Vocational colleges that train welding technicians for car-body plants need a complete spot welding robot training cell. Classes teach weld points, run jobs, redress the electrode caps and service the machine. Trainees also strip and rebuild the arm, so it is part of the build and must come apart with ordinary tools.

The cell serves four work tables: two hold a job upright, one holds it flat, and one turns its job through a full circle. A job is two lapped galvanised sheets, 1,000 × 310 mm and 1.2 mm thick. The teacher runs the cell from a separate console with a screen the class can read.

It stands indoors on a concrete floor that may be drilled, among spatter and cooling water. The college provides the fence and its interlocked gate. Units arrive by forklift, with forks 150 × 50 mm that spread to 1,200 mm overall.

This is a middle-priced product: cost matters, but not above a full-size arm and honest welds. The maker is a special-machinery workshop. It cannot pay for moulds or press tools at this volume, and two or three fitters assemble each cell.

| Need | Target or limit |
|---|---|
| Volume | 20 a year |
| Arm | six axes, 210 kg payload including the gun |
| Reach, turning axis to wrist centre | at least 2,400 mm |
| Weld placement | within 1 mm of the taught point |
| Electrode force | at least 3,500 N |
| Opening between caps | at least 110 mm |
| Throat, from the electrode line | at least 180 mm |
| Pace | 12 welds a minute, 0.3 s of current each |
| Tool flange; caps | ISO 9409-1-125-6-M10; ISO 5830, 16 mm |
| Floor under the standing units, doors shut | 4.5 × 5.8 m |
| Mass without water | at most 3,000 kg |
| Heaviest single lift | 1,500 kg |
| Supply | 380 V three-phase |
| Safety | ISO 10218 |

# The design

**What 210 kg does at full stretch**

The payload weighs 2,060 N. I allow its centre 0.66 m beyond the wrist centre, which puts 1,360 N m on the wrist. The heaviest static load comes with the upper arm leaning 76° forward and the forearm level. Once both caps meet the sheet, gun force stays inside the gun's own frame.

**Four tables around one arm**

Four 1.2 m tables in a straight row would put the outer corners about 3 m from the turning axis. A U around the robot brings the farthest corner to 2.45 m. The tip dresser, cabinet and water tank fill the open side, and the console stands off one front corner.

The upper arm is 1,075 mm long. The forearm is 1,280 mm, offset 225 mm above its joint. With J2 at its 76° limit, reach is 312 + 1,075 sin 76° + √(1,280² + 225²) = 2,655 mm.

**Holding up the shoulder**

I estimate the upper arm at 155 kg, elbow 220, forearm 45 and wrist 70. At full stretch they put 5.4 kN m on J2, and the payload adds 2,060 N × 2.98 m = 6.1 kN m. The J2 drive is rated at 7.0 kN m, so it needs help.

A counterweight 0.6 m behind the joint would have to weigh about 770 kg to supply the missing 4.5 kN m. A gas cylinder is lighter, but needs recharging. I choose a coil spring in a swinging can, with its rod pinned 150 mm from J2. The 32 mm wire, 214 mm mean diameter and six active coils give 178 N/mm. At 76° the spring is compressed by about 151 mm and pulls 27 kN on a 150 mm lever, which is 4.0 kN m. J2 is left with 7.5 kN m there. As the arm rises, the spring's help fades faster than the load, so J2's worst angle is near 50°: 10.2 kN m of load, less 2.0 from the spring, leaves 8.2 kN m.

**Where the wrist motors go**

Three 11 kg motors at the wrist would add 33 × 9.81 × 1.3 = 0.42 kN m to J3, which has none to spare. They sit at the elbow instead and drive three concentric shafts of 45, 30 and 17 mm. The price is more gears, and a wrist whose axes the controller must decouple.

The fork is carried on both sides of the hub: by the J5 reducer on one, and by a hollow journal in a ball bearing on the other.

**Torque, axis by axis**

One arc minute of play is 0.8 mm at 2,655 mm. A gearbox with three would miss the placement target on one axis alone, so every arm joint has a cycloidal reducer.

- **J1:** 4,900 N m rated, 12,250 peak. Inertia at full stretch is about 3,500 kg m², so peak torque reaches 120°/s in 0.6 s.
- **J2:** needs 8.2 kN m; has 7.0 rated, 17.5 peak.
- **J3:** needs 5.2 kN m with the forearm level; has 4.9 rated, 12.25 peak.
- **J4 and J5:** 1,360 N m each. A full load at 0.66 m takes all of it, and the fork's own weight comes on top.
- **J6:** 735 N m, so a full load may sit 0.36 m off its axis.

J1 to J3 use 40 N m motors; J4 to J6 use 12 N m motors. All have brakes.

**Castings sized for stiffness**

Twenty sets a year pay for sand-casting patterns, but not for dies. Base, turret, upper arm, elbow and balancer can are ductile iron. Forearm, wrist hub and fork are A356 aluminium, because each kilogram at the wrist costs J2 23 N m. Only seats, pads and holes are machined, with 3 mm of stock on nearly all milled faces.

The forearm tube is 150 mm across with an 11 mm wall. Near its root it carries 4.0 kN m on a section modulus of 156,000 mm³: 26 MPa.

The arm bolts to a welded pedestal of 508 mm pipe between 25.4 mm plates. With J2's peak torque, the balancer and the arm's offset, about 24 kN m tips it. Sideways is worst: the four far anchors, on average 0.87 m from the plate's edge, take 7 kN each before the machine's own weight relieves them.

**A gun that closes in a straight line**

A scissor gun swings its caps on an arc and needs a loaded pivot. A C-frame with a ball screw keeps them in line, and a servomotor lets trainees program the force. The 10 mm lead needs 3,920 × 0.010 / (2π × 0.9) = 6.9 N m from a 12 N m motor.

The throat gives the fixed electrode its lever. The hook is 7075 plate, 36 mm thick and 48 mm at its clamp, and its underside between the caps clears the electrode line by 209 mm. The bent shank leaves it 100 mm above that line, so it sees 392 N m. At 34 mm across with a 9 mm bore, that is 102 MPa, or 169 MPa at the 6,500 N peak. It is copper, ordered as CuCr1Zr with 350 MPa proof stress. The tube is bent to R 54, then its taper is milled down to the 16 mm cap. A split clamp with two M10 screws holds it, so it can be turned into line and replaced.

Weld current reaches the moving side through a loose pack of copper foils, because a solid bar could not follow the stroke. A laminate cup keeps that current out of the ball screw.

**Tables, covers and cabinets without tooling**

Solid 20 mm steel tops would weigh 98 kg each. Aluminium slats weigh 19 kg, and their slots take the fixtures. Four steel tops would lift the cell from 2,710 to about 3,027 kg, over the limit. Table frames are welded steel tube; cabinet and console are sawn profile with laser-cut panels.

Motor covers are sintered nylon, which needs no mould. The elbow's is split in two to fit the printer.

The turning fixture has a 200 W motor and a 20:1 planetary gearbox, giving 11 N m. Without the motor's holding brake, an unbalanced job could swing when power is cut.

**Cables and water through moving joints**

J1 is hollow. A sleeve with a 100 mm bore passes the 42 mm conduit and the leads for J1 and J2. The conduit climbs the upper arm and makes a loop beside the forearm for J3's travel. A 32 mm harness continues to the gun; its loop allows J4 and J6 together one turn each way.

A 15 L/min pump in a 300 L tank cools the weld inverter, both electrodes and the transformer. There is no chiller: each kilowatt of loss warms the water by 3,600 / (300 × 4.19) = 2.9 K an hour.

**Building it and taking it apart**

The pedestal is anchored first. Then come base, J1 reducer, turret, upper arm and balancer, which is closed in a press and pinned on with the arm upright. The elbow and forearm follow as bench-built units, then the wrist in sections, and last the gun.

The ball bearings of the arm's 17 mm shafts are pressed on at the bench by their inner rings. Their outer rings then slide into the housings, so no press force crosses the balls. Pilots centre the links and dowels clock them, so a rebuilt joint returns close to its place. The dowel's 0.06 mm of play, 92 mm from J2's axis, is still about 1.5 mm at the wrist, so the axis must be mastered again. Flush plugs serve the grease rooms.

**Check against the brief**

- **Volume, 20 a year:** met; the castings need patterns, but no made piece needs a permanent mould or a press tool of its own.
- **210 kg payload:** missed as a continuous load with the forearm level. At their worst angles J2 is 17% and J3 6% over rated torque, and J4 and J5 are just over, all under peak; about 160 kg may dwell there. The 92 kg gun needs about 5.0 and 2.9 kN m. The brief puts a full-size arm above cost, so J2 to J5 must get larger drives, in heavier castings, to dwell with 210 kg. Whether these stay within the 240 kg that the single lift leaves is to be checked.
- **Reach:** met, 2,655 mm against 2,400.
- **Placement within 1 mm:** to be tested, once each joint's play and sag have been added up at the caps.
- **Force, opening, throat:** met; 3,920 N against 3,500, 126 mm against 110, 209 mm against 180.
- **Pace:** 12 × 0.3 s is 6% duty against the transformer's 10%. Met electrically. The gun's full stroke, both ways at 500 mm/s, takes 0.5 s of each weld's 5 s. Up to 90 × 0.06 = 5.4 kW can warm the water by about 15 K an hour, so a chiller has to be sized; water temperature and foil life are to be tested. The foil pack is a wear part.
- **Flange and caps:** met. The caps are ISO 5830, 16 mm. The flange has the standard's six M10 threads, dowel hole, 80 mm centring bore and 160 mm rim. A 150 mm rim would allow a smaller reducer, but a tool that centres on the rim would not fit it. J6's case screws lie outside the rim, on a fork face 194 mm across.
- **Jobs:** met on three tables, missed on the turning one. Its end plates stand 895 mm apart, so the 1,000 mm job does not fit between them, and it has no clamps. The posts must move apart on a longer table, with clamps on the beam. The flat table stands only 32 mm away, so where the longer one goes, and what the job clears as it turns, have to be worked out.
- **Floor:** met, about 4.1 × 5.2 m of the 4.5 × 5.8 m. The gun at rest reaches 2.9 m in front of the turning axis, beyond the tables, and the fence must allow for it.
- **Mass:** met by estimate, 2,710 kg against 3,000.
- **Single lift:** mass met by estimate; the arm is 1,260 kg against 1,500. The base's pockets, 178 × 83 mm inside, take the 150 × 50 mm forks at 1,094 mm overall. Lifting it by its fork pockets is to be tested. The gun comes off and the upper arm is leaned back until the load is central. With the forearm stretched forward the front pair of base brackets takes most of it, so they are 38.1 mm thick. If either pair carries the whole arm, each bracket sees about 84 MPa at its bolts in S235 steel. At 19 mm it would see about 340 MPa and yield.
- **Supply:** met, 380 V. The welding transformer is rated at 90 kVA, and the college's supply must bear pulses of that order.
- **ISO 10218:** missed; J1 has no hard stop. At 120°/s the stretched arm carries ½ × 3,500 × 2.09² = 7.7 kJ, too much for a plain block, so a buffer that takes it, and its hold on the base, have to be worked out. J2 and J3 stop on cast lugs without buffers; what these must take at full speed is to be calculated too. The stop button has two channels. The fence's gate opens the same two channels in automatic running. The teach pendant on the console's desk has an enabling switch, which trainees need to teach weld points beside the arm. While they do, the controller must hold the caps to 250 mm/s. The stretched arm with its gun reaches 4.0 m, past the console at 3.1 m, so the controller has safety-rated limits, set to stop the arm inside the fence. Only 0.2 m is left for the fence between the console and the nearest table; whether the arm can stop short of it there is to be checked, and if not, the console must roll back. The controller also holds J4 and J6 together to the harness's one turn each way.
- **Strip and rebuild:** to be tested with a class. The bearings, press-fitted gears and balancer need a press; the colleges have yet to be asked whether that is an ordinary tool to them. Even with the arm upright, the balancer's spring is squeezed 20 mm and loads its pins with 3.6 kN, so a split collar must lock the rod before they are drawn. It isn't in the model yet. Its two M8 screws, at 17 kN each, would grip the wiped rod with 2 × 2 × 17 × 0.12 = 8.2 kN.
- **Class screen:** 43 inch, on the console; to be tested from the back row.
- **Spatter and cooling water:** not shown. The gun's plastic hoses run uncovered; their sleeves, and the sealing of motors and plugs, have to be specified.
- **Cost:** not costed; quotes are needed before release.

The model that follows doesn't yet have the larger drives, the longer turning table with its clamps, J1's hard stop, the balancer's split collar, the chiller, or the sleeves on the gun's hoses. They hold up its release.

design.py (build123d, millimetres) builds the pieces and their assembly, and ends with product, the parts list, where each made piece names the folder of its shop programs. Its other words: bodies: what moves as one, the first standing still; joins: how the copies of a body hold; joints: a tree, each at 0 in the pose drawn; stops: copies that meet at the end of a range; loops: pins that close a linkage; couples: gears, screws, belts and cables; springs: their two ends; cables: drawn only; order: each copy with the way it comes from, and how far; show: about six seconds of the product at work; stands: false if it is held, hung or bolted down; mounted: what a wall, door or bench holds; yearly: how many are made in a year; spec: the ratings, loads, sizes and flows of such a product; drives: what moves each axis; tools: tool points with their payload. Part 1 of 7:

FILE: design.py
"""Spot welding training cell: a six-axis 210 kg arm with a C-type servo gun, four fixture tables, cabinet, dresser and console."""
import functools
import math
from contextlib import contextmanager

from build123d import *


# ---------------------------------------------------------------- skeleton
PEDESTAL = 230                  # floor to the base face
SHOULDER = (312, 670)           # J2, out from J1 and up from the base face
UPPER_ARM = 1075
ELBOW_OFFSET = 225
FOREARM = 1280
FLANGE = 215                    # wrist centre to tool flange
J3_AT = (0, -ELBOW_OFFSET)      # J3, seen from the forearm's axis

# ---------------------------------------------------------------- shop standards
STOCK = 3                       # machining stock on castings
PLAY = 0.06                     # clearance of a running or locating fit
CLOSING = 0.04                  # what the bore of a bronze bush loses when it is pressed in
SLIP = 0.02                     # clearance of a keyed hub on a motor's shaft
LEAD_IN = 0.8
COVER_WALL = 3
WASHER_T = 1.6
PITCH = {3: 0.5, 4: 0.7, 5: 0.8, 6: 1, 8: 1.25, 10: 1.5, 12: 1.75, 16: 2, 20: 2.5}
CLEAR = {3: 3.4, 4: 4.5, 5: 5.5, 6: 6.6, 8: 9, 10: 11, 12: 13.5, 16: 17.5, 20: 22}
HEAD = {3: 5.5, 4: 7, 5: 8.5, 6: 10, 8: 13, 10: 16, 12: 18, 16: 24, 20: 30}          # ISO 4762
COUNTERBORE = {4: 8, 5: 10, 6: 11, 8: 14.5, 10: 17.5, 12: 20, 16: 26, 20: 33}
KEYS = {14: (5, 5), 17: (5, 5), 19: (6, 6), 30: (8, 5), 35: (10, 8), 45: (8, 5), 140: (20, 12)}    # DIN 6885, width x height; the low form on tubes
CLINCH = {4: (5.4, 7.9, 2), 5: (6.4, 8.7, 2), 6: (8.7, 11, 4)}                      # self-clinching nuts: hole, body, height
RIVET_NUT = {6: (9, 13), 8: (11, 16)}                                               # blind rivet nuts: hole, length
TOOLING_HOLE, TOOLING_SINK = 8.5, 22        # castings are screwed to the machine's table through these; the heads lie in sinks

# Every screw in the arm and the gun is set with threadlocker, and the flanges and plugs of grease rooms with anaerobic sealant.


def interference(d):
    """Of a press fit: over twice IT6, to which its faces are ground or reamed."""
    return 0.03 if d <= 20 else 0.04 if d <= 30 else 0.06 if d <= 50 else 0.08


# ---------------------------------------------------------------- features
# Every feature runs along "x", "y" or "z". Places across that axis are (y, z), (x, z) and (x, y); a and b lie along it.
CUT = Mode.SUBTRACT
WAY = {"x": Vector(1, 0, 0), "y": Vector(0, 1, 0), "z": Vector(0, 0, 1)}
drawings = []


def piece(make):
    """Builds a piece once, and keeps with it what its drawing tells the shop: holes, seats, profile, section, bends."""
    @functools.cache
    @functools.wraps(make)
    def built(*sizes):
        drawings.append({"holes": [], "seats": [], "keyseats": [], "slots": []})
        part = make(*sizes)
        part.drawing = drawings.pop()
        return part
    return built


def note(**facts):
    drawings[-1].update(facts)


def spot(axis, at, w):
    u, v = at
    return Vector({"x": (w, u, v), "y": (u, w, v), "z": (u, v, w)}[axis])


def across(axis, w=0):
    return {"x": Plane.YZ.offset(w), "y": Plane.XZ.offset(-w), "z": Plane.XY.offset(w)}[axis]


def polar(r, angle, at=(0, 0)):
    return at[0] + r * math.cos(math.radians(angle)), at[1] + r * math.sin(math.radians(angle))


def ring(count, d, start=0, at=(0, 0)):
    return [polar(d / 2, start + 360 * k / count, at) for k in range(count)]


def grid(us, vs):
    return [(u, v) for u in us for v in vs]


def both(size, middle=0):
    return middle - size, middle + size


def rect(u0, u1, v0, v1, r=0):
    return [(u0, v0, r), (u1, v0, r), (u1, v1, r), (u0, v1, r)]


def square(side, r=0, at=(0, 0)):
    return rect(*both(side / 2, at[0]), *both(side / 2, at[1]), r)


def octagon(w, h, corner, at=(0, 0), r=0):
    half = [(w / 2, corner - h / 2), (w / 2, h / 2 - corner), (w / 2 - corner, h / 2), (corner - w / 2, h / 2)]
    return [(at[0] + s * u, at[1] + s * v, r) for s in (1, -1) for u, v in half]


def turned_by(points, angle, at=(0, 0)):
    c, s = math.cos(math.radians(angle)), math.sin(math.radians(angle))
    return [(at[0] + c * p[0] - s * p[1], at[1] + s * p[0] + c * p[1], *p[2:]) for p in points]


def corners(points):
    """Each corner (u, v, radius) of an outline as (start, middle of its arc or None, end)."""
    spots, out = [Vector(p[0], p[1]) for p in points], []
    for k, p in enumerate(points):
        here, r = spots[k], p[2] if len(p) > 2 else 0
        if not r:
            out.append((here, None, here))
            continue
        back, on = (spots[k - 1] - here).normalized(), (spots[(k + 1) % len(spots)] - here).normalized()
        half = math.radians(back.get_angle(on)) / 2
        reach = r / math.tan(half)
        out.append((here + back * reach, here + (back + on).normalized() * (r / math.sin(half) - r), here + on * reach))
    return out


def sketch(points, plane=Plane.XY):
    """A sketch of one outline with rounded corners."""
    bends = corners(points)
    with BuildSketch(plane) as drawn:
        with BuildLine():
            for (start, middle, end), (following, _, _) in zip(bends, bends[1:] + bends[:1]):
                if middle is not None:
                    ThreePointArc(start, middle, end)
                if (following - end).length > 1e-6:
                    Line(end, following)
        make_face()
    return drawn.sketch


def slab(axis, points, a, b, mode=Mode.ADD):
    """Extrudes an outline from a to b."""
    return extrude(sketch(points, across(axis, a)), amount=abs(b - a), dir=WAY[axis] * math.copysign(1, b - a), mode=mode)


def block(xs, ys, zs, r=0, mode=Mode.ADD):
    return slab("z", rect(*sorted(xs), *sorted(ys), r), *zs, mode=mode)


def rods(axis, places, d, a, b, mode=Mode.ADD):
    """Extrudes a circle at each place."""
    with BuildSketch(across(axis, a)) as drawn:
        with Locations(*places):
            Circle(d / 2)
    return extrude(drawn.sketch, amount=abs(b - a), dir=WAY[axis] * math.copysign(1, b - a), mode=mode)


def rod(axis, d, a, b, at=(0, 0), mode=Mode.ADD):
    return rods(axis, [at], d, a, b, mode)


def spun(axis, profile, at=(0, 0), mode=Mode.ADD):
    """Revolves a profile of (radius, place along the axis, corner radius)."""
    out = Vector(0, 1, 0) if axis == "x" else Vector(1, 0, 0)
    plane = Plane(spot(axis, at, 0), x_dir=out, z_dir=out.cross(WAY[axis]))
    drawings[-1].setdefault("profile", profile)
    return revolve(sketch(profile, plane), Axis(spot(axis, at, 0), WAY[axis]), mode=mode)


def sleeve(bore, d, a, b, edge=0.5):
    """The profile of a ring with broken edges."""
    r, big = bore / 2, d / 2
    outside = [(big - edge, a), (big, a + edge), (big, b - edge), (big - edge, b)]
    return outside + ([(r + edge, b), (r, b - edge), (r, a + edge), (r + edge, a)] if bore else [(0, b), (0, a)])


def holes(axis, places, d, a, b, point=False, **kind):
    """Drilled holes, entered at a. Where the drill's point opens into another hole, it is drawn."""
    rods(axis, places, d, a, b, CUT)
    for at in places if point else ():
        spun(axis, [(0, b), (d / 2, b), (0, b + math.copysign(0.3 * d, b - a))], at, CUT)
    drawings[-1]["holes"] += [dict(at=tuple(spot(axis, p, a)), along=tuple(WAY[axis] * math.copysign(1, b - a)), d=d, depth=abs(b - a), point=point, **kind) for p in places]


def bolt_holes(axis, places, m, a, b, sunk=0):
    """Clearance holes; the head lies in a counterbore of depth sunk at a."""
    holes(axis, places, CLEAR[m], a, b, through=True, sunk=sunk)
    if sunk:
        holes(axis, places, COUNTERBORE[m], a, a + math.copysign(sunk, b - a), flat=True)


def sinks(axis, places, face, way):
    """Room for the heads of the tooling screws below a face that is milled."""
    holes(axis, places, TOOLING_SINK, face, face + 5 * way, point=True, sink=True)


def countersunk(axis, places, m, a, b):
    """Clearance holes for ISO 10642 heads at a."""
    holes(axis, places, CLEAR[m], a, b, through=True, countersink=2.24 * m)
    for at in places:
        spun(axis, [(0, a), (1.12 * m, a), (0, a + math.copysign(1.12 * m, b - a))], at, CUT)


def tapped(axis, places, m, a, b, through=False):
    """Threads from a to b; in a blind hole the tap drill runs on by two pitches."""
    holes(axis, places, m, a, b, tap=m, through=through)
    if not through:
        rods(axis, places, round(m - PITCH[m], 1), b, b + math.copysign(2 * PITCH[m], b - a), CUT)


def water_port(axis, at, face, middle):
    """M10 x 1 for a fitting; the tap drill runs on to the middle of a water way."""
    holes(axis, [at], 10, face, face + math.copysign(9, middle - face), tap=10, pitch=1, through=False, drilled=abs(middle - face))
    rod(axis, 9, face, middle, at, CUT)


def seat(axis, d, floor, top, at=(0, 0), inner=0, fit=False):
    """A milled round face or bore, open toward top; inner is the opening that is there already. A fit has a lead-in at top."""
    way = math.copysign(1, top - floor)
    rim = [(d / 2, top - way * LEAD_IN), (d / 2 + LEAD_IN, top)] if fit else [(d / 2, top)]
    spun(axis, [(0, floor), (d / 2, floor), *rim, (0, top)], at, CUT)
    drawings[-1]["seats"].append(dict(at=tuple(spot(axis, at, top)), up=tuple(WAY[axis] * way), d=d, depth=abs(top - floor), inner=inner, fit=fit))


def facing(axis, us, vs, floor, top):
    """A pad that is milled flat."""
    slab(axis, rect(*us, *vs), floor, top, CUT)
    drawings[-1]["seats"].append(dict(corners=[tuple(spot(axis, p, top)) for p in zip(us, vs)], up=tuple(WAY[axis] * math.copysign(1, top - floor)), depth=abs(top - floor)))


def key_floor(d, height):
    """From the axis to a key's underside. It lies shallower in the middle shaft, whose needle bearings sit under its keys."""
    return d / 2 - height * (0.5 if d == 30 else 0.6)


def key_outline(d):
    width, height = KEYS[d]
    return rect(key_floor(d, height), key_floor(d, height) + height, *both(width / 2))


def keyway(d, a, b):
    """The keyway of a hub on z; it lies toward +x."""
    width, height = KEYS[d]
    to = key_floor(d, height) + height + 0.3
    slab("z", rect(0, to, *both(width / 2)), a, b, CUT)
    note(keyway=dict(w=width, to=to, a=min(a, b), b=max(a, b)))


def keyseat(d, middle, length, size=None):
    """A round-ended keyseat in a shaft on z; it faces +x."""
    width, height = size or KEYS[d]
    slab("x", rect(*both(width / 2), *both(length / 2, middle), width / 2), key_floor(d, height), d / 2 + 1, CUT)
    drawings[-1]["keyseats"].append(dict(d=d, w=width, middle=middle, length=length, depth=d / 2 - key_floor(d, height)))


def plate(points, t):
    """A blank that is cut from sheet; it lies on z = 0."""
    slab("z", points, 0, t)
    note(thickness=t)


def cut_holes(places, d):
    rods("z", places, d, 0, drawings[-1]["thickness"], CUT)


def window(points):
    slab("z", points, 0, drawings[-1]["thickness"], CUT)


def folded(line, t, r, length):
    """A sheet folded along z from -length / 2 to length / 2. line runs along its outside, and every bend turns left."""
    spots = [Vector(*p) for p in line]
    lefts = [Vector(0, 0, 1).cross((q - p).normalized()) for p, q in zip(spots, spots[1:])]
    inside = [p + (m + n) * (t / (1 + m.dot(n))) for p, m, n in zip(spots, lefts[:1] + lefts, lefts + lefts[-1:])]
    radius = lambda k, size: size if 0 < k < len(line) - 1 else 0
    outline = [(p.X, p.Y, radius(k, r + t)) for k, p in enumerate(spots)] + [(p.X, p.Y, radius(k, r)) for k, p in enumerate(inside)][::-1]
    slab("z", outline, *both(length / 2))
    note(thickness=t, folds=dict(line=line, r=r, length=length))


def box_section(w, h, wall, a, b):
    """A length of rectangular tube along z."""
    slab("z", rect(*both(w / 2), *both(h / 2), 2 * wall), a, b)
    slab("z", rect(*both(w / 2 - wall), *both(h / 2 - wall), wall), a, b, CUT)
    note(section=dict(type="box", w=w, h=h, wall=wall, r=2 * wall), ends=(a, b))


def tube(d, wall, a, b):
    rod("z", d, a, b)
    if wall:
        rod("z", d - 2 * wall, a, b, mode=CUT)
    note(section=dict(type="tube", d=d, wall=wall) if wall else dict(type="round", d=d), ends=(a, b))


def extrusion(outline, voids, a, b):
    """A length of aluminium profile along z."""
    slab("z", outline, a, b)
    for void in voids:
        slab("z", void, a, b, CUT)
    note(section=dict(type="polygon", outline=outline, holes=voids), ends=(a, b))


def tooth_gap(m, z, backlash, past=0.5):
    """The two flanks of an involute gap that is centred on +x, as points from root to tip."""
    pitch, involute = m * z / 2, lambda a: math.tan(a) - a
    base, pressure = pitch * math.cos(math.radians(20)), math.radians(20)
    half = lambda r: (math.pi * m / 2 + backlash) / (2 * pitch) - involute(pressure) + involute(math.acos(min(base / r, 1)))
    root, tip = pitch - 1.25 * m, pitch + m + past
    radii = [root + (tip - root) * k / 7 for k in range(8)]
    return [[polar(r, side * math.degrees(half(r))) for r in radii] for side in (-1, 1)]


def gap_sketch(flanks):
    with BuildSketch() as drawn:
        with BuildLine():
            Spline(*flanks[0])
            Spline(*flanks[1])
            Line(flanks[0][0], flanks[1][0])
            Line(flanks[0][-1], flanks[1][-1])
        make_face()
    return drawn.sketch


def teeth(m, z, a, b):
    """Hobbed teeth on z, with a tooth toward +x."""
    backlash = 0.06 * m
    flanks = [turned_by(flank, (k + 0.5) * 360 / z) for k in range(z) for flank in tooth_gap(m, z, backlash)]
    runs = [flank if k % 2 else flank[::-1] for k, flank in enumerate(flanks)]
    edges = [edge for run, following in zip(runs, runs[1:] + runs[:1]) for edge in (Edge.make_spline([Vector(p) for p in run]), Edge.make_line(run[-1], following[0]))]
    gaps = Face(Wire.make_circle(m * (z / 2 + 2)), [Wire(edges)])
    extrude(Pos(0, 0, a) * gaps, amount=b - a, dir=WAY["z"], mode=CUT)
    note(teeth=dict(module=m, teeth=z, a=a, b=b, backlash=backlash))


# ---------------------------------------------------------------- standard parts
@piece
def make_screw(m, length):
    """ISO 4762 socket cap screw."""
    with BuildPart() as screw:
        spun("z", [(0, -length), (m / 2 - 0.5, -length), (m / 2, 0.5 - length), (m / 2, 0), (HEAD[m] / 2, 0), (HEAD[m] / 2, 0.9 * m), (HEAD[m] / 2 - 0.1 * m, m), (0, m)])
        key = {3: 2.5, 4: 3, 5: 4, 6: 5, 8: 6, 10: 8, 12: 10, 16: 14, 20: 17}[m]
        slab("z", ring(6, key / math.cos(math.pi / 6)), 0.45 * m, m, CUT)
    return screw.part


@piece
def make_button_screw(m, length):
    """ISO 7380 button head screw."""
    d, high, key = {4: (7.6, 2.2, 2.5), 5: (9.5, 2.75, 3), 6: (10.5, 3.3, 4), 8: (14, 4.4, 5)}[m]
    with BuildPart() as screw:
        spun("z", [(0, -length), (m / 2 - 0.5, -length), (m / 2, 0.5 - length), (m / 2, 0), (d / 2, 0), (d / 2, 0.3 * high), (0.3 * d, high), (0, high)])
        slab("z", ring(6, key / math.cos(math.pi / 6)), 0.4 * high, high, CUT)
    return screw.part


@piece
def make_countersunk_screw(m, length):
    """ISO 10642; z = 0 is the top of its head."""
    with BuildPart() as screw:
        spun("z", [(0, -length), (m / 2 - 0.5, -length), (m / 2, 0.5 - length), (m / 2, -0.62 * m), (1.12 * m, 0), (0, 0)])
        slab("z", ring(6, 0.6 * m / math.cos(math.pi / 6)), -0.4 * m, 0, CUT)
    return screw.part


@piece
def make_set_screw(m, length):
    """ISO 4026; z = 0 is its top."""
    with BuildPart() as screw:
        spun("z", [(0, -length), (m / 2 - 0.6, -length), (m / 2, 0.6 - length), (m / 2, 0), (0, 0)])
        slab("z", ring(6, m / 2 / math.cos(math.pi / 6)), -0.39 * length, 0, CUT)
    return screw.part


@piece
def make_washer(m):
    """ISO 7089."""
    with BuildPart() as washer:
        spun("z", {6: rect(3.2, 6, 0, WASHER_T), 10: rect(5.25, 10, 0, 2)}[m])
    return washer.part


@piece
def hexagon_nut(d, flats, high):
    with BuildPart() as nut:
        slab("z", ring(6, flats / math.cos(math.pi / 6)), 0, high)
        rod("z", d, 0, high, mode=CUT)
    return nut.part


def make_nut(m):
    """ISO 4032."""
    return hexagon_nut(m, *{3: (5.5, 2.4), 6: (10, 5.2), 8: (13, 6.8), 10: (16, 8.4), 16: (24, 14.8), 20: (30, 18)}[m])


THIN_NUTS = {12: (1, 18, 6), 18: (1, 22, 5), 32: (1.5, 36, 5)}      # of the home switch and the bulkheads: pitch, flats, height


def make_thin_nut(d):
    return hexagon_nut(d, *THIN_NUTS[d][1:])


@piece
def make_clinch_nut(m):
    hole, body, high = CLINCH[m]
    with BuildPart() as nut:
        spun("z", [(m / 2, -0.9), (hole / 2, -0.9), (hole / 2, 0), (body / 2, 0), (body / 2, high), (m / 2, high)])
    return nut.part


@piece
def make_rivet_nut(m):
    """Flush with z = 0; its last m + 2 are threaded."""
    hole, long = RIVET_NUT[m]
    with BuildPart() as nut:                       # without the bulge behind the wall
        spun("z", [(m / 2, -long), (hole / 2 + 0.02, -long), (hole / 2 + 0.02, 0), (m / 2 + 0.4, 0), (m / 2 + 0.4, m + 2 - long), (m / 2, m + 2 - long)])
    return nut.part


@piece
def make_shoulder_bush(bore, d, long, flange):
    """An insulating bush, or a grommet; its flange stands on z = 0."""
    with BuildPart() as bush:
        spun("z", [(bore / 2, -long), (d / 2, -long), (d / 2, 0), (flange / 2, 0), (flange / 2, 2), (bore / 2, 2)])
    return bush.part


GROMMETS = {9: (7, 6), 11: (8, 20), 16: (10, 3), 52: (42, 14), 110: (96, 3)}      # by their holes: bore, length


def make_grommet(hole):
    bore, long = GROMMETS[hole]
    return make_shoulder_bush(bore, hole + 0.3, long, hole + 4) if hole != 52 else make_ring(bore, hole + 0.3, long)


@piece
def make_face_ring(bore, cord):
    """An O-ring round z = 0."""
    with BuildPart() as seal:
        Torus((bore + cord) / 2, cord / 2)
    return seal.part


@piece
def make_dowel(d, length):
    with BuildPart() as dowel:
        spun("z", sleeve(0, d, 0, length, d / 10))
    return dowel.part


@piece
def make_key(d, length):
    """DIN 6885 A key, as it lies in a shaft on z."""
    width, height = KEYS[d]
    with BuildPart() as key:
        slab("x", rect(*both(width / 2), *both(length / 2), width / 2), key_floor(d, height), key_floor(d, height) + height)
    return key.part


@piece
def make_ring(bore, d, width):
    """A bearing ring, a needle bush or a seal."""
    with BuildPart() as race:
        spun("z", sleeve(bore, d, 0, width, 0.3))
    return race.part


BEARINGS = {"6903": (17, 30, 7), "6303": (17, 47, 14), "6006": (30, 55, 13), "6909": (45, 68, 12), "6912": (60, 85, 13), "3206": (30, 62, 23.8)}


@piece
def make_race(number, outer):
    """The outer ring has the balls and the seals with it, which lie back from its faces."""
    bore, d, width = BEARINGS[number]
    split, land = (bore + round((d - bore) * k / 3) for k in (1, 2))
    with BuildPart() as race:
        spun("z", sleeve(land, d, 0, width, 0.3) if outer else sleeve(bore, split, 0, width, 0.3))
        if outer:
            spun("z", rect(split / 2 + 0.05, land / 2 + 0.5, 0.3, width - 0.3))
    return race.part


# ================================================================ motors and reducers: bought
# flange, its thickness, corner, pilot, bolt circle, screw, shaft diameter and length, body and cap length
MOTORS = {"main": dict(side=174, lip=18, corner=48, pilot=114.3, circle=200, m=12, shaft=35, reach=70, body=190, cap=32),
          "wrist": dict(side=130, lip=14, corner=40, pilot=110, circle=145, m=8, shaft=19, reach=40, body=156, cap=36)}
MOTOR_PILOT, CENTRE_THREAD = 4, 26                 # the main motors' shafts end in an M10 centre hole
MOTOR_SEAT, MOTOR_CORD = 6, 2.5                    # an O-ring lies between the pilot and the seat's floor, squeezed by a fifth
SOCKET_D, SOCKET_HIGH = 28, 17


def motor_bolts(size, at=(0, 0)):
    return ring(4, MOTORS[size]["circle"], 45, at)


@piece
def make_stator(size):
    """The motor's case with its windings and end shields. The shaft points to +z, the power socket to +x."""
    s = MOTORS[size]
    with BuildPart() as stator:
        slab("z", square(s["side"], 10), -s["lip"], 0)
        slab("z", octagon(s["side"], s["side"], s["corner"], r=6), -s["body"], -s["lip"])
        rod("z", s["pilot"] - PLAY, 0, MOTOR_PILOT)
        rod("x", SOCKET_D, s["side"] / 2, s["side"] / 2 + SOCKET_HIGH, (0, 25 - s["body"]))
        rod("z", s["side"] * 0.55 + 1, 55 - s["body"], -22, mode=CUT)          # rotor room
        rod("z", s["side"] * 0.7, -s["body"], 40 - s["body"], mode=CUT)        # brake room
        rod("z", s["shaft"] + PLAY, -s["body"], MOTOR_PILOT, mode=CUT)
        rods("z", motor_bolts(size), CLEAR[s["m"]], -s["lip"], 0, CUT)
    return stator.part


@piece
def make_rotor(size):
    s = MOTORS[size]
    with BuildPart() as rotor:
        spun("z", sleeve(0, s["shaft"], -s["body"] - 12, s["reach"], 1))
        rod("z", s["side"] * 0.55, 55.5 - s["body"], -22.5)                    # magnets
        slab("z", key_outline(s["shaft"]), 10, s["reach"] - 4)
        if size == "main":
            rod("z", 10, s["reach"] - CENTRE_THREAD, s["reach"], mode=CUT)
    return rotor.part


def make_brake(size):
    s = MOTORS[size]
    return make_ring(s["shaft"] + 1, s["side"] * 0.7, 40)


@piece
def make_encoder(size):
    s = MOTORS[size]
    with BuildPart() as cap:
        loft([sketch(ring(12, s["side"] * k, 15), across("z", -s["body"] - z)) for k, z in ((0.93, 0), (0.9, 0.55 * s["cap"]), (0.7, s["cap"]))], ruled=True)
        rod("z", s["shaft"] + 1, -s["body"] - 14, -s["body"], mode=CUT)
    return cap.part


# Two-stage cycloidal reducers. z = 0 is the output face, and the unit lies behind it.
# case: (diameter, from, to) behind that face, with the flange's place in the list; head: the output flange; hollow: the input gear's journal
REDUCERS = {
    "J1": dict(length=150, case=[(420, 15, 55), (480, 55, 85), (420 - PLAY, 85, 100), (404, 100, 150)], flange=1, bore=392, carrier=356, head=(370 - PLAY, 13), hollow=140, circle=450, bolts=16, m=12),
    "J2": dict(length=112, case=[(380, 6, 32), (330 - PLAY, 32, 47), (312, 47, 112)], flange=0, bore=296, carrier=268, head=(290 - PLAY, 5), hollow=56, circle=355, bolts=16, m=12),
    "J3": dict(length=112, case=[(284, 7, 26), (325, 26, 56), (284 - PLAY, 56, 71), (268, 71, 112)], flange=1, bore=254, carrier=228, head=(250 - PLAY, 6), hollow=56, circle=304, bolts=12, m=10),
    "J4": dict(length=96, case=[(214, 20, 64), (174 - PLAY, 64, 76), (164, 76, 96)], flange=0, bore=152, carrier=132, head=(180, 18), hollow=58, circle=197, bolts=16, m=6),
    "J5": dict(length=72, case=[(172 - PLAY, 5, 22), (212, 22, 42), (172 - PLAY, 42, 75)], flange=1, bore=154, carrier=134, head=(130, 4), hollow=30, circle=192, bolts=8, m=8),
    "J6": dict(length=60, case=[(194, 17, 40), (146 - PLAY, 40, 50), (138, 50, 60)], flange=0, bore=124, carrier=104, head=(160, 16), hollow=17, circle=177, bolts=12, m=6)}
J1_BOLTS = [polar(165, a) for a in (40, 60, 80, 100, 120, 140, 160, 200, 220, 320)]
J2_BOLTS = ring(12, 184, 15)
J3_BOLTS = ring(12, 180, 15)
J4_BOLTS = ring(8, 154, 22.5)
J5_BOLTS = ring(6, 110, 30)
TOOL_BOLTS, TOOL_DOWEL, TOOL_PILOT = ring(6, 125, 30), (62.5, 0), 80       # ISO 9409-1-125-6-M10
OUTPUT_THREADS = {"J1": (J1_BOLTS, 16, 30), "J2": (J2_BOLTS, 16, 28), "J3": (J3_BOLTS, 12, 24), "J4": (J4_BOLTS, 10, 20), "J6": (TOOL_BOLTS, 10, 16)}
CARTRIDGE_RIM, J5_SPIGOT = 110, 90
# The dowel that clocks each link on its reducer, half of it standing out: place, diameter, length
DOWELS = {"J1": ((165, 0), 10, 25), "J2": ((-92, 0), 10, 25), "J3": ((90, 0), 10, 25), "J4": ((77, 0), 8, 16), "J5": ((55, 0), 8, 16)}
DOWEL_SLIDE = 0.5                                  # each way in the link's slot
DRAW_BOLT_AT, END_CAP = 90, (30, 7)                # J2 and J3: the input gear's screw from the motor's face, and the seal over it


def dowel_at(joint):
    """Its place as the reducer sees it; J2 lies turned by half a turn."""
    u, v = DOWELS[joint][0]
    return abs(u), v


def dowel_hole(axis, joint, face, way, at=(0, 0)):
    """A short slot that points at the axis: the pilot centres the link, and the dowel only clocks it."""
    place, d, length = DOWELS[joint]
    (u, v), wide, depth = turned_by([place], 0, at)[0], d + PLAY, length / 2 + 3
    slab(axis, rect(*both(wide / 2 + DOWEL_SLIDE, u), *both(wide / 2, v), wide / 2), face, face + way * depth, CUT)
    drawings[-1]["slots"].append(dict(ends=[tuple(spot(axis, (end, v), face)) for end in both(DOWEL_SLIDE, u)], up=tuple(WAY[axis] * -way), w=wide, depth=depth))


def o_ring(joint):
    """In the groove of the case's spigot: bore, cord, and place behind the output face."""
    s = REDUCERS[joint]
    d, a, b = s["case"][0 if joint == "J5" else s["flange"] + 1]
    cord = 3 if d > 200 else 2
    return round(d) - 2 * cord + 1, cord, (a + b) / 2


WRIST_CAP_SCREWS = ring(4, REDUCERS["J5"]["circle"], 45)


def case_bolts(joint, at=(0, 0)):
    s = REDUCERS[joint]
    return ring(s["bolts"], s["circle"], 180 / s["bolts"], at)


def stages(joint):
    """Behind the output face: where the case begins, where the discs begin and end, and the width of a main bearing."""
    s = REDUCERS[joint]
    front = s["case"][0][1]
    room = s["length"] - front
    return front, front + round(0.36 * room), s["length"] - round(0.24 * room), round(0.2 * room)


def posts(joint):
    s = REDUCERS[joint]
    return (J5_BOLTS, 22) if joint == "J5" else (ring(6, 0.72 * s["carrier"]), 0.18 * s["carrier"])


@piece
def make_reducer_case(joint):
    """The pin ring with its mounting flange."""
    s = REDUCERS[joint]
    _, front, back = s["case"][s["flange"]]
    with BuildPart() as case:
        spun("z", [(s["bore"] / 2, -s["case"][0][1]), *[(d / 2, -z) for d, *zs in s["case"] for z in zs], (s["bore"] / 2, -s["case"][-1][2])])
        bolt_holes("z", case_bolts(joint), s["m"], *((-back, -front) if joint == "J5" else (-front, -back)), sunk=s["m"] + 1)
        bore, cord, z = o_ring(joint)
        spun("z", rect(bore / 2, bore / 2 + cord, *both(0.68 * cord, -z)), mode=CUT)
        if joint == "J5":
            rods("z", WRIST_CAP_SCREWS, CLEAR[5], -back, -front, CUT)
            spun("z", sleeve(s["hollow"] + PLAY, s["bore"] + 4, -s["case"][-1][2], -s["length"] - 0.5))      # end shield for the input gear
            rods("z", J5_BOLTS + [dowel_at(joint)], 21, -s["case"][-1][2], -s["length"], CUT)      # ways for the carrier's screws, and for the anvil behind its dowel
    return case.part


@piece
def make_reducer_carrier(joint):
    """Output flange and hold flange, joined by six posts."""
    s, (_, first, last, _) = REDUCERS[joint], stages(joint)
    with BuildPart() as carrier:
        rod("z", s["head"][0], -s["head"][1], 0)
        rod("z", s["carrier"], -first, -s["head"][1])
        rods("z", *posts(joint), -last, -first)
        rod("z", s["carrier"], -s["length"], -last)
        if joint == "J5":
            rod("z", J5_SPIGOT - PLAY, 0, 3)
            bolt_holes("z", J5_BOLTS, 12, -s["length"], 0, sunk=13)
        else:
            places, m, depth = OUTPUT_THREADS[joint]
            rods("z", places, m, -depth, 0, CUT)
        if joint in DOWELS:
            _, d, length = DOWELS[joint]
            rod("z", d, -length / 2, 0, dowel_at(joint), CUT)
        if joint in ("J2", "J3"):
            rod("z", END_CAP[0], -END_CAP[1], 0, mode=CUT)
            rod("z", COUNTERBORE[10], -14, 0, mode=CUT)
        if joint == "J4":
            rod("z", CARTRIDGE_RIM, -4, 0, mode=CUT)
        if joint == "J6":
            rod("z", TOOL_PILOT, -6, 0, mode=CUT)
            rod("z", 10, -10, 0, TOOL_DOWEL, CUT)
        rod("z", s["hollow"] + PLAY, -s["length"], 3 if joint in ("J1", "J4", "J5") else -14, mode=CUT)
    return carrier.part


@piece
def make_reducer_disc(joint):
    """A cycloid disc, 0.8 off centre."""
    s, (_, first, last, _), (places, d) = REDUCERS[joint], stages(joint), posts(joint)
    thick = (last - first) / 2 - 0.5
    with BuildPart() as disc:
        rod("z", s["bore"] - 2, 0, thick, (0.8, 0))                            # without its lobes
        rod("z", s["hollow"] + 8, 0, thick, (0.8, 0), CUT)
        rods("z", places, d + 2, 0, thick, CUT)
    return disc.part


def collar(joint):
    """The input gear's teeth, between the two flanges of the carrier."""
    _, first, last, _ = stages(joint)
    rod("z", REDUCERS[joint]["hollow"] + 5, 0.1 - last, -0.1 - first)


def make_main_bearing(joint):
    s = REDUCERS[joint]
    return make_ring(s["carrier"] + PLAY, s["bore"], stages(joint)[3])


def make_lip_seal(joint):
    s, (front, first, _, width) = REDUCERS[joint], stages(joint)
    return make_ring(s["carrier"] + PLAY, s["bore"], first - front - width - 1)


@piece
def make_o_ring(joint):
    bore, cord, z = o_ring(joint)
    with BuildPart() as seal:
        with Locations((0, 0, -z)):
            Torus((bore + cord) / 2, cord / 2)
    return seal.part


def make_end_cap():
    return make_dowel(END_CAP[0] + 0.3, END_CAP[1])


@piece
def make_input_gear(length):
    """The input gear of J2 or J3; z = 0 is its mouth, which takes the motor's shaft."""
    s = MOTORS["main"]
    with BuildPart() as gear:
        spun("z", sleeve(0, 56, 0, length, 1))
        rod("z", s["shaft"] + SLIP, 0, s["reach"] - 8, mode=CUT)
        bolt_holes("z", [(0, 0)], 10, length, 0, sunk=length + 8 - DRAW_BOLT_AT)
        keyway(s["shaft"], 0, s["reach"] - 8)
    return gear.part


SLEEVE_SEAL, J1_INPUT_TOP = (110, 130, 12), 36     # shaft seal between the cable sleeve and the input gear
WELL_SEAL, J1_INPUT_END = (140, 170, 15), -180     # DIN 3760 shaft seal between the input gear and the base


@piece
def make_j1_input():
    """The hollow input gear; the centre gear sits on its upper end, and the well's seal runs on the lower."""
    with BuildPart() as gear:
        spun("z", sleeve(122, 140, J1_INPUT_END, J1_INPUT_TOP, 1))
        collar("J1")
        slab("z", key_outline(140), 8, 30)
        rod("z", 122, -139, J1_INPUT_TOP, mode=CUT)
        rod("z", SLEEVE_SEAL[1], J1_INPUT_TOP - SLEEVE_SEAL[2], J1_INPUT_TOP, mode=CUT)
    return gear.part


@piece
def make_j4_input():
    with BuildPart() as gear:
        spun("z", sleeve(36, 58, -100, -20))
        rod("z", 45 - interference(45), -100, -66, mode=CUT)
        keyway(45, -100, -66)
    return gear.part


@piece
def make_wrist_input(joint):
    """The input shaft of J5 or J6, keyed for its bevel gear."""
    d, (ends, key) = REDUCERS[joint]["hollow"], {"J5": ((-75, 34), (13, 31)), "J6": ((-79, -16), (-78, -69))}[joint]
    with BuildPart() as shaft:
        spun("z", sleeve(0, d, *ends))
        collar(joint)
        slab("z", key_outline(d), *key)
    return shaft.part


# Stock mitre gears: module, teeth, face width, bore, hub diameter, and the back of the hub from the apex
MITRES = {"large": (2.5, 28, 11, 30, 48, 52), "small": (2, 20, 8, 17, 28, 27)}


@piece
def make_mitre(size, gap_on_key):
    """A mitre gear with its apex at the origin. Of a pair, one has a tooth and the other a gap in line with the keyway."""
    m, z, face, bore, hub, back = MITRES[size]
    r, lean = m * z / 2, math.sqrt(0.5)
    toe, fit = 1 - face * lean / r, (bore - interference(bore)) / 2
    tip, root = (r + m * lean, r - m * lean), (r - 1.8 * m * lean, r + 1.8 * m * lean)
    with BuildPart() as gear:
        spun("z", [(fit, root[1] * toe), (root[0] * toe, root[1] * toe), (tip[0] * toe, tip[1] * toe), tip, root, (hub / 2, root[1]), (hub / 2, back), (fit, back)])
        back_cone = Plane((0, 0, 2 * r), x_dir=(1, 0, -1), z_dir=(1, 0, 1))
        heel = (back_cone * gap_sketch(tooth_gap(m, z / lean, 0.1 * m))).face()
        gap = loft([scale(heel, k, about=(0, 0, 0), mode=Mode.PRIVATE).face() for k in (toe - 0.05, 1.05)], ruled=True, mode=Mode.PRIVATE)
        with PolarLocations(0, z, 0 if gap_on_key else 180 / z):
            add(gap, mode=CUT)
        keyway(bore, 0, back)
    return gear.part


# ================================================================ gears and shafts
J1_MODULE, J1_PINION_TEETH, J1_WHEEL_TEETH = 2.5, 18, 102
J1_MOTOR_AT = (0, -J1_MODULE * (J1_PINION_TEETH + J1_WHEEL_TEETH) / 2)
J1_PAD, J1_GEAR_AT, J1_GEAR_WIDE = 460, 311, 26
MODULE, PINION_TEETH, GEAR_WIDE = 2, 24, 18
WHEEL_TEETH = {"J4": 72, "J5": 72, "J6": 42}
MOTOR_ANGLE = {"J4": 135, "J5": 225, "J6": 0}
WRIST_MOTOR_AT = {j: polar(MODULE * (PINION_TEETH + z) / 2, MOTOR_ANGLE[j]) for j, z in WHEEL_TEETH.items()}
MOTOR_FACE = 138                                   # along the forearm, from J3
GEAR_AT = {"J6": 158, "J5": 182, "J4": 206}
SHAFT_D = {"J4": 45, "J5": 30, "J6": 17}
J4_FACE = 1046
SHAFT_ENDS = {"J4": (GEAR_AT["J4"], J4_FACE - 66), "J5": (GEAR_AT["J5"], FOREARM - 30), "J6": (148, FOREARM - 16)}
CHEEK_TEETH = 30
CHEEK_PITCH = MODULE * CHEEK_TEETH
CHEEK_GEAR_AT, CHEEK_WIDE, CROSS_SHAFT = 89, 21, (16, 124)
SPACER, CHEEK_SEAL = (22, 7), (22, 50, 10)         # a spacer lies between each cheek gear and its bearings; the seal runs on a hardened ring
SET_SCREW_AT = {"main": 45, "wrist": 13.5, "gun": 26}      # from the motor's face, opposite the key
NEEDLES, CUP_FIT = {"J4": (30, 37, 12), "J5": (17, 23, 12)}, 0.03      # HK3012 and HK1712 in the ends of those tubes, and what a free cup is over its size
CUP_SEATS = {"J4": 37.02, "J5": 23}                # as ground: the gear that is pressed on the tube's end closes them to the cups' size
STEADY_SEAT, STEADY_AT = 22.98, SHAFT_ENDS["J5"][1] - 110      # N6 for a third HK1712, which steadies the inner shaft behind its overhung mitre gear


@piece
def make_wheel(m, z, bore, wide):
    with BuildPart() as wheel:
        spun("z", sleeve(bore - interference(bore), m * (z + 2), 0, wide))
        teeth(m, z, 0, wide)
        keyway(bore, 0, wide)
    return wheel.part


def make_centre_gear():
    return make_wheel(J1_MODULE, J1_WHEEL_TEETH, 140, J1_GEAR_WIDE)


def make_j4_wheel():
    return make_wheel(MODULE, WHEEL_TEETH["J4"], SHAFT_D["J4"], GEAR_WIDE)


def make_j5_wheel():
    return make_wheel(MODULE, WHEEL_TEETH["J5"], SHAFT_D["J5"], GEAR_WIDE)


def make_j6_wheel():
    return make_wheel(MODULE, WHEEL_TEETH["J6"], SHAFT_D["J6"], GEAR_WIDE)


def make_cheek_gear():
    return make_wheel(MODULE, CHEEK_TEETH, 17, CHEEK_WIDE)


@piece
def make_gear_spacer():
    with BuildPart() as spacer:
        spun("z", sleeve(17 + PLAY, SPACER[0], 0, SPACER[1], 0.3))
    return spacer.part


@piece
def make_j1_pinion():
    """z = 0 is the motor's face. The neck lets the hob run out."""
    s, end = MOTORS["main"], J1_PAD - J1_GEAR_AT + 1
    tip, bore, start = J1_MODULE * (J1_PINION_TEETH + 2) / 2, (s["shaft"] + SLIP) / 2, end - J1_GEAR_WIDE - 2
    with BuildPart() as pinion:
        spun("z", [(27, 22), (28, 23), (28, 88), (18, 98), (18, start - 7), (tip, start), (tip, end - 0.5), (tip - 0.5, end), (0, end),
                   (0, s["reach"] + 10), (bore, s["reach"] + 10), (bore, 22.8), (bore + 0.8, 22)])
        teeth(J1_MODULE, J1_PINION_TEETH, start - 7, end)
        keyway(s["shaft"], 22, s["reach"])
        tapped("x", [(0, SET_SCREW_AT["main"])], 8, -28, -17, through=True)
    return pinion.part


@piece
def make_pinion(joint):
    """A wrist motor's pinion, with a hub as long as its wheel's plane needs. z = 0 is the motor's face."""
    bore, tip, start = (MOTORS["wrist"]["shaft"] + SLIP) / 2, MODULE * (PINION_TEETH + 2) / 2, GEAR_AT[joint] - MOTOR_FACE - 1
    end = start + GEAR_WIDE + 2
    with BuildPart() as pinion:
        spun("z", [(16.5, 8), (17, 8.5), (17, start), (tip - 0.5, start), (tip, start + 0.5), (tip, end - 0.5), (tip - 0.5, end), (bore + 0.5, end), (bore, end - 0.5), (bore, 8.5), (bore + 0.5, 8)])
        teeth(MODULE, PINION_TEETH, start, end)
        keyway(MOTORS["wrist"]["shaft"], 8, end)
        tapped("x", [(0, SET_SCREW_AT["wrist"])], 5, -17, -9, through=True)
    return pinion.part


def make_j4_pinion():
    return make_pinion("J4")


def make_j5_pinion():
    return make_pinion("J5")


def make_j6_pinion():
    return make_pinion("J6")


# the keys of each long shaft: middle and length
SHAFT_KEYS = {"J4": [(GEAR_AT["J4"] + 10, 16), (SHAFT_ENDS["J4"][1] - 14, 16)], "J5": [(GEAR_AT["J5"] + 10, 16), (FOREARM - 41, 16)], "J6": [(GEAR_AT["J6"] + 9, 10), (FOREARM - 22, 10)]}
CROSS_KEYS = [(22, 10), (CHEEK_GEAR_AT + 10, 10)]


@piece
def make_long_shaft(joint):
    """One of the three concentric shafts, ground on its whole length. z runs along the forearm from J3."""
    d, (a, b) = SHAFT_D[joint], SHAFT_ENDS[joint]
    with BuildPart() as shaft:
        if joint in NEEDLES:
            _, bore, wide = NEEDLES[joint]
            tube(d, (d - bore) / 2 + 0.3, a, b)
            rod("z", CUP_SEATS[joint], a, a + wide, mode=CUT)
            if joint == "J5":
                rod("z", STEADY_SEAT, STEADY_AT, STEADY_AT + wide, mode=CUT)
                rod("z", CUP_SEATS[joint], STEADY_AT + wide, b, mode=CUT)
        else:
            tube(d, 0, a, b)
        for middle, length in SHAFT_KEYS[joint]:
            keyseat(d, middle, length)
    return shaft.part


def make_outer_shaft():
    return make_long_shaft("J4")


def make_middle_shaft():
    return make_long_shaft("J5")


def make_inner_shaft():
    return make_long_shaft("J6")


@piece
def make_cross_shaft():
    with BuildPart() as shaft:
        spun("z", sleeve(0, 17, *CROSS_SHAFT))
        for middle, length in CROSS_KEYS:
            keyseat(17, middle, length)
    return shaft.part


@piece
def make_idler_shaft():
    with BuildPart() as shaft:
        spun("z", sleeve(0, 17, 75, CROSS_SHAFT[1]))
        keyseat(17, *CROSS_KEYS[1])
    return shaft.part


# ================================================================ grease ways
# The reducers of J4 to J6 are packed at assembly. The other gear rooms have an M10 inlet and an outlet, with flush plugs: axis, place, mouth, and where it opens into the room
GREASE_WAYS = {"turret": [*[("z", at, 362, 349) for at in ((0, 115), (-115, 10))],
                          ("z", (SHOULDER[0], 15), SHOULDER[1] + 197, SHOULDER[1] + 161), ("x", (15, SHOULDER[1]), SHOULDER[0] + 197, SHOULDER[0] + 161)],
               "elbow": [("z", (0, 140), J3_AT[1] - 163, J3_AT[1] - 138), ("x", (140, J3_AT[1]), -163, -138), *[("y", (204, z), -148, -94) for z in both(72)]],
               "hub": [("z", (-100, 0), -62.5, -43), ("y", (-100, 0), 62.5, 43)], "cheek": [("y", (x, 0), 129, 112) for x in (30, 90)]}


def grease_ways(casting):
    for axis, at, mouth, room in GREASE_WAYS[casting]:
        tapped(axis, [at], 10, mouth, room, through=True)


# ================================================================ pedestal
FLOOR_PLATE, FLOOR_WIDE, THICK_PLATE = (-580, 750), 990, 25.4
COLUMN_D, COLUMN_WALL = 508, 12.7                  # 20 inch pipe
COLUMN_HIGH = PEDESTAL - 2 * THICK_PLATE
FOOT = (690, 610, 40)
BASE_BOLTS = grid(both(305), both(180)) + grid(both(175), both(272))
GUSSET_T = 15.88


@piece
def make_floor_plate():
    (rear, front), side = FLOOR_PLATE, FLOOR_WIDE / 2
    with BuildPart() as part:
        plate(rect(rear, front, -side, side, 25), THICK_PLATE)
        cut_holes(grid((rear + 85, front - 85), both(side - 190)) + grid((rear + 230, front - 230), both(side - 45)), 26)     # for M20 chemical anchors
    return part.part


@piece
def make_column():
    with BuildPart() as part:
        tube(COLUMN_D, COLUMN_WALL, 0, COLUMN_HIGH)
    return part.part


@piece
def make_gusset():
    with BuildPart() as part:
        plate([(0, 0), (200, 0), (200, 20), (65, COLUMN_HIGH), (0, COLUMN_HIGH)], GUSSET_T)
    return part.part


@piece
def make_top_plate():
    with BuildPart() as part:
        plate(rect(-FOOT[0] / 2, FOOT[0] / 2 + 20, *both(FOOT[1] / 2 + 25), 40), THICK_PLATE)
        cut_holes([(0, 0)], 420)
        tapped("z", BASE_BOLTS, 20, THICK_PLATE, 0, through=True)
    return part.part


# ================================================================ base (origin: J1 on the base face)
J1_FACE, J1_SEAT, BASE_TOP = 305, 220, 265
POCKET = (190, 95, 6, 120)                         # fork pocket: across, high, wall, long
BASE_POCKET_X, BASE_POCKET_Y, BRACKET_PAD, BRACKET_T = 296, 472, 59, 38.1      # either pair of brackets can carry the whole arm
BRACKET_FROM = 225

BRACKET_BOLTS = [(x, 265) for x in both(25)]
BOX_FACE, BOX_DEEP, BOX_WIDE, BOX_Z, BOX_T = -FOOT[0] / 2, 85, 540, (45, 235), 2.28
BOX_BOLTS = grid(both(108), (80, 180))
BOX_WINDOW, BASE_EARTH = rect(-75, 75, 75, 165, 20), (108, 130)
WELL_R, WELL_FLOOR, WELL_WALL = 207, 147, 20       # the well holds the J1 reducer's grease
WELL_PAD_R, WELL_HOLE = 100, 150                   # the milled face round its seal, and the opening in the shoulder behind it


@piece
def make_base():
    _, seal_d, seal_wide = WELL_SEAL
    outside, underside, shoulder = WELL_R + WELL_WALL, WELL_FLOOR - WELL_WALL, WELL_FLOOR - seal_wide
    with BuildPart() as base:
        slab("z", rect(*both(FOOT[0] / 2), *both(FOOT[1] / 2), 35), 6, FOOT[2])
        rods("z", BASE_BOLTS, 62, -STOCK, FOOT[2] + STOCK)                                    # feet and bolt bosses
        for x, y in grid(both(BASE_POCKET_X), both(262)):
            block(both(49, x), both(40, y), (FOOT[2], BRACKET_PAD), 12)
        spun("z", [(0, FOOT[2]), (292, FOOT[2]), (256, 165, 40), (272, 195, 15), (272, BASE_TOP, 6), (0, BASE_TOP)])
        for angle in (45, 135, 225, 315):                                                      # ribs
            extrude(sketch([(240, FOOT[2]), (335, FOOT[2]), (335, 55), (262, 185), (240, 185)], Plane.XZ.rotated((0, 0, angle))), amount=9, both=True)
        slab("x", rect(-130, 130, FOOT[2] - 5, 205, 15), BOX_FACE, -200)                      # neck for the connector box
        spun("z", [(0, -5), (266, -5), (272, FOOT[2], 30), (238, 168, 5), (outside, 168, 5), (outside, underside, 26), (0, underside)], mode=CUT)
        spun("z", [(0, WELL_FLOOR + STOCK), (WELL_PAD_R - STOCK, WELL_FLOOR + STOCK), (WELL_PAD_R, WELL_FLOOR), (WELL_R, WELL_FLOOR, 6), (WELL_R, J1_SEAT + STOCK), (244 - STOCK, J1_SEAT + STOCK), (244 - STOCK, BASE_TOP), (0, BASE_TOP)], mode=CUT)
        rod("z", seal_d - 2 * STOCK, shoulder + STOCK, WELL_FLOOR + STOCK, mode=CUT)
        rod("z", WELL_HOLE, underside, WELL_FLOOR, mode=CUT)
        slab("x", BOX_WINDOW, BOX_FACE, -outside - 1, CUT)
        note(casting=base.part)
        for at in BASE_BOLTS:
            seat("z", 66, 0, -STOCK, at)
            seat("z", 66, FOOT[2], FOOT[2] + 4 * STOCK, at)
        seat("z", 488, J1_SEAT, BASE_TOP, inner=2 * WELL_R)
        seat("z", 420, J1_SEAT - 18, J1_SEAT, inner=2 * WELL_R, fit=True)
        seat("z", 2 * WELL_PAD_R + 4, WELL_FLOOR, WELL_FLOOR + STOCK, inner=seal_d - 2 * STOCK)
        seat("z", seal_d, shoulder, WELL_FLOOR, inner=WELL_HOLE, fit=True)
        bolt_holes("z", BASE_BOLTS, 20, FOOT[2], 0)
        tapped("z", case_bolts("J1"), 12, J1_SEAT, J1_SEAT - 26)
        tapped("z", [(sx * BASE_POCKET_X + x, sy * y) for sx in (1, -1) for sy in (1, -1) for x, y in BRACKET_BOLTS], 16, BRACKET_PAD, BRACKET_PAD - 32)
        tapped("x", BOX_BOLTS, 8, BOX_FACE, BOX_FACE + 18)
        tapped("x", [BASE_EARTH], 6, BOX_FACE, BOX_FACE + 12)
    return base.part


@piece
def make_pocket_bracket():
    with BuildPart() as part:
        plate(rect(-49, 49, BRACKET_FROM, BASE_POCKET_Y + POCKET[0] / 2 - 15, 12), BRACKET_T)
        bolt_holes("z", BRACKET_BOLTS, 16, BRACKET_T, 0)
    return part.part


@piece
def make_base_pocket():
    with BuildPart() as part:
        box_section(*POCKET[:3], *both(POCKET[3] / 2))
    return part.part


POCKET_BOLTS = [(0, z) for z in both(28)]


@piece
def make_turret_pocket():
    """Its -x wall is screwed to the turret; the driver passes through the other."""
    with BuildPart() as part:
        box_section(*POCKET[:3], *both(POCKET[3] / 2))
        bolt_holes("x", POCKET_BOLTS, 12, -POCKET[0] / 2, POCKET[2] - POCKET[0] / 2)
        bolt_holes("x", POCKET_BOLTS, 12, POCKET[0] / 2, POCKET[0] / 2 - POCKET[2])
    return part.part


# The connector box is folded along z, which lies across the robot: its x is the robot's, its y is up.
PANEL_SCREWS = grid((-245, 0, 245), (BOX_Z[0] + 14, BOX_Z[1] - 14))
PLUGS = {"large": (56, 100, 70), "small": (44, 72, 55)}        # wide, high, long
PLUG_AT = [("large", 75), ("large", -175), ("small", 165), ("small", -95)]
PLUG_Z = sum(BOX_Z) / 2
BOARD_SIZE, BOARD_AT, BOARD_POST = (90, 60, 1.6), (-195, PLUG_Z), 10       # battery board and battery case
BOARD_HOLES, BOARD_INLET, BOARD_OUTLET = grid(both(40), both(25)), -36, 34
HOLDER, HOLDER_AT, HOLDER_SCREWS = (38, 140, 72), (-48, PLUG_Z), [(0, v) for v in both(79)]      # wide, high, deep; it opens outside the box's end
BULKHEADS = [(32, (-13, PLUG_Z)), *[(18, (-13, z)) for z in both(50, PLUG_Z)]]                  # weld power, and water in and out
MAIN_HOSE = 12                                     # 12 x 9 from the pump to the gun's manifold and back; its branches are 8 x 6


@piece
def make_connector_box():
    (low, high), rear = BOX_Z, -BOX_DEEP
    flat = lambda places: [(z, -y) for y, z in places]
    with BuildPart() as part:
        folded([(rear, low + 24), (rear, low), (0, low), (0, high), (rear, high), (rear, high - 24)], BOX_T, 2.5, BOX_WIDE)
        slab("x", [(z, -y, r) for y, z, r in BOX_WINDOW], -BOX_T, 0, CUT)
        note(window=[(z, -y, r) for y, z, r in BOX_WINDOW])
        bolt_holes("x", flat(BOX_BOLTS), 8, 0, -BOX_T)
        bolt_holes("x", flat(turned_by(BOARD_HOLES, 0, BOARD_AT)), 3, 0, -BOX_T)
        bolt_holes("x", flat([BASE_EARTH]), 6, 0, -BOX_T)
        holes("x", flat(PANEL_SCREWS), CLINCH[5][0], rear, rear + BOX_T, through=True)
    return part.part


@piece
def make_box_end():
    with BuildPart() as part:
        plate(rect(-BOX_DEEP, 0, *BOX_Z, 2.5 + BOX_T), BOX_T)
    return part.part


@piece
def make_battery_end():
    with BuildPart() as part:
        plate(rect(-BOX_DEEP, 0, *BOX_Z, 2.5 + BOX_T), BOX_T)
        window(rect(*both(HOLDER[0] / 2 + 0.5, HOLDER_AT[0]), *both(HOLDER[1] / 2 + 0.5, HOLDER_AT[1]), 3))
        cut_holes(turned_by(HOLDER_SCREWS, 0, HOLDER_AT), CLINCH[4][0])
    return part.part


def plug_screws(size):
    wide, high, _ = PLUGS[size]
    return [(0, v) for v in both(high / 2 + 7)]


@piece
def make_connector_panel():
    with BuildPart() as part:
        plate(rect(*both(BOX_WIDE / 2), *BOX_Z, 5), BOX_T)
        cut_holes(PANEL_SCREWS, CLEAR[5])
        for size, y in PLUG_AT:
            wide, high, _ = PLUGS[size]
            window(rect(*both(wide / 2 - 8, y), *both(high / 2 - 8, PLUG_Z), 4))
            cut_holes(turned_by(plug_screws(size), 0, (y, PLUG_Z)), CLINCH[4][0])
        for d, at in BULKHEADS:
            cut_holes([at], d + 0.5)
    return part.part


@piece
def make_bulkhead(d):
    """A round socket or water union; its collar stands on z = 0."""
    with BuildPart() as part:
        slab("z", ring(6, THIN_NUTS[d][1] / math.cos(math.pi / 6)), 0, 5)
        rod("z", d, -12, 16)
        rod("z", MAIN_HOSE if d < 20 else 24, -12 if d < 20 else 4, 16, mode=CUT)
    return part.part


@piece
def make_plug(size):
    """A keyed rectangular connector: panel housing and hood."""
    wide, high, long = PLUGS[size]
    with BuildPart() as plug:
        slab("z", rect(*both(wide / 2), *both(high / 2 + 14), 5), 0, 4)
        loft([sketch(rect(*both(wide / 2 - k), *both(high / 2 - 2 * k), 6), across("z", z)) for z, k in ((4, 0), (0.6 * long, 0), (long, 6))], ruled=True)
        rod("z", 0.6 * wide, long, long + 22)
        rods("z", plug_screws(size), CLEAR[4], 0, 4, CUT)
    return plug.part


@piece
def make_battery_board():
    """Passes the back-up cells' 6 V to the seven encoders."""
    with BuildPart() as board:
        slab("z", rect(*both(BOARD_SIZE[0] / 2), *both(BOARD_SIZE[1] / 2)), 0, BOARD_SIZE[2])
        rods("z", BOARD_HOLES, 3.2, 0, BOARD_SIZE[2], CUT)
    return board.part


@piece
def make_board_post():
    with BuildPart() as post:
        slab("z", ring(6, 6.35), 0, BOARD_POST)
        rod("z", 3, 0, BOARD_POST, mode=CUT)
    return post.part


@piece
def make_battery_holder():
    """Four D cells in a row, behind a lid that opens by hand; its flange stands on z = 0."""
    wide, high, deep = HOLDER
    with BuildPart() as holder:
        slab("z", rect(*both(wide / 2), *both(high / 2), 4), -deep, 10)
        slab("z", rect(*both(wide / 2 + 4), *both(high / 2 + 15), 6), 0, 3)
        rods("z", HOLDER_SCREWS, CLEAR[4], 0, 3, CUT)
    return holder.part


# ================================================================ turret (origin as the base's)
RIM_D, RIM_Z, DECK = 600, (270, 316), 362
J2_FACE, J2_SEAT, J2_PAD = 98, 66, -85             # reducer's face, its seat and the motor's pad
PIVOT, BALANCER_Y = (-310, 635), 180
PIVOT_FACES = (-30, 390)                           # the outer faces of the two trunnion bosses
PIN_D, TRUNNION = 40, 148
CAP_SCREWS = ring(3, 66, 90)
TURRET_POCKET_X, TURRET_POCKET_Z, TURRET_POCKET_FACES = (-143, 130), 369, (-272, 372)
STOP_ANGLES = (-27, 129)                           # the faces that the arm's lug meets beyond the ends of J2's range
J1_COVER = [(-95, -245), (95, -245), (95, -55), (-185, -55), (-185, -190), (-95, -190)]
J2_COVER = (240, 200, 33)
SLEEVE_SCREWS, SLEEVE_SEAT, GREASE_BOSS = ring(4, 156, 45), 349, (-200, -118)
J1_COVER_SCREWS = [(x, J1_PAD - 10) for x in both(45)]
J2_COVER_SCREWS = [(x, J2_PAD + 10) for x in both(45, SHOULDER[0])]
TURRET_WALL = 18
PINION_ROOM = 30                                   # its radius; it stays inside the J1 reducer's output face, which closes the gear room
TURRET_GATE = polar(279, -30)                      # the sprue's stub is milled off here
TURRET_TOOLING = [(-200, 665), (120, 750), (40, 560), (507, 548)]
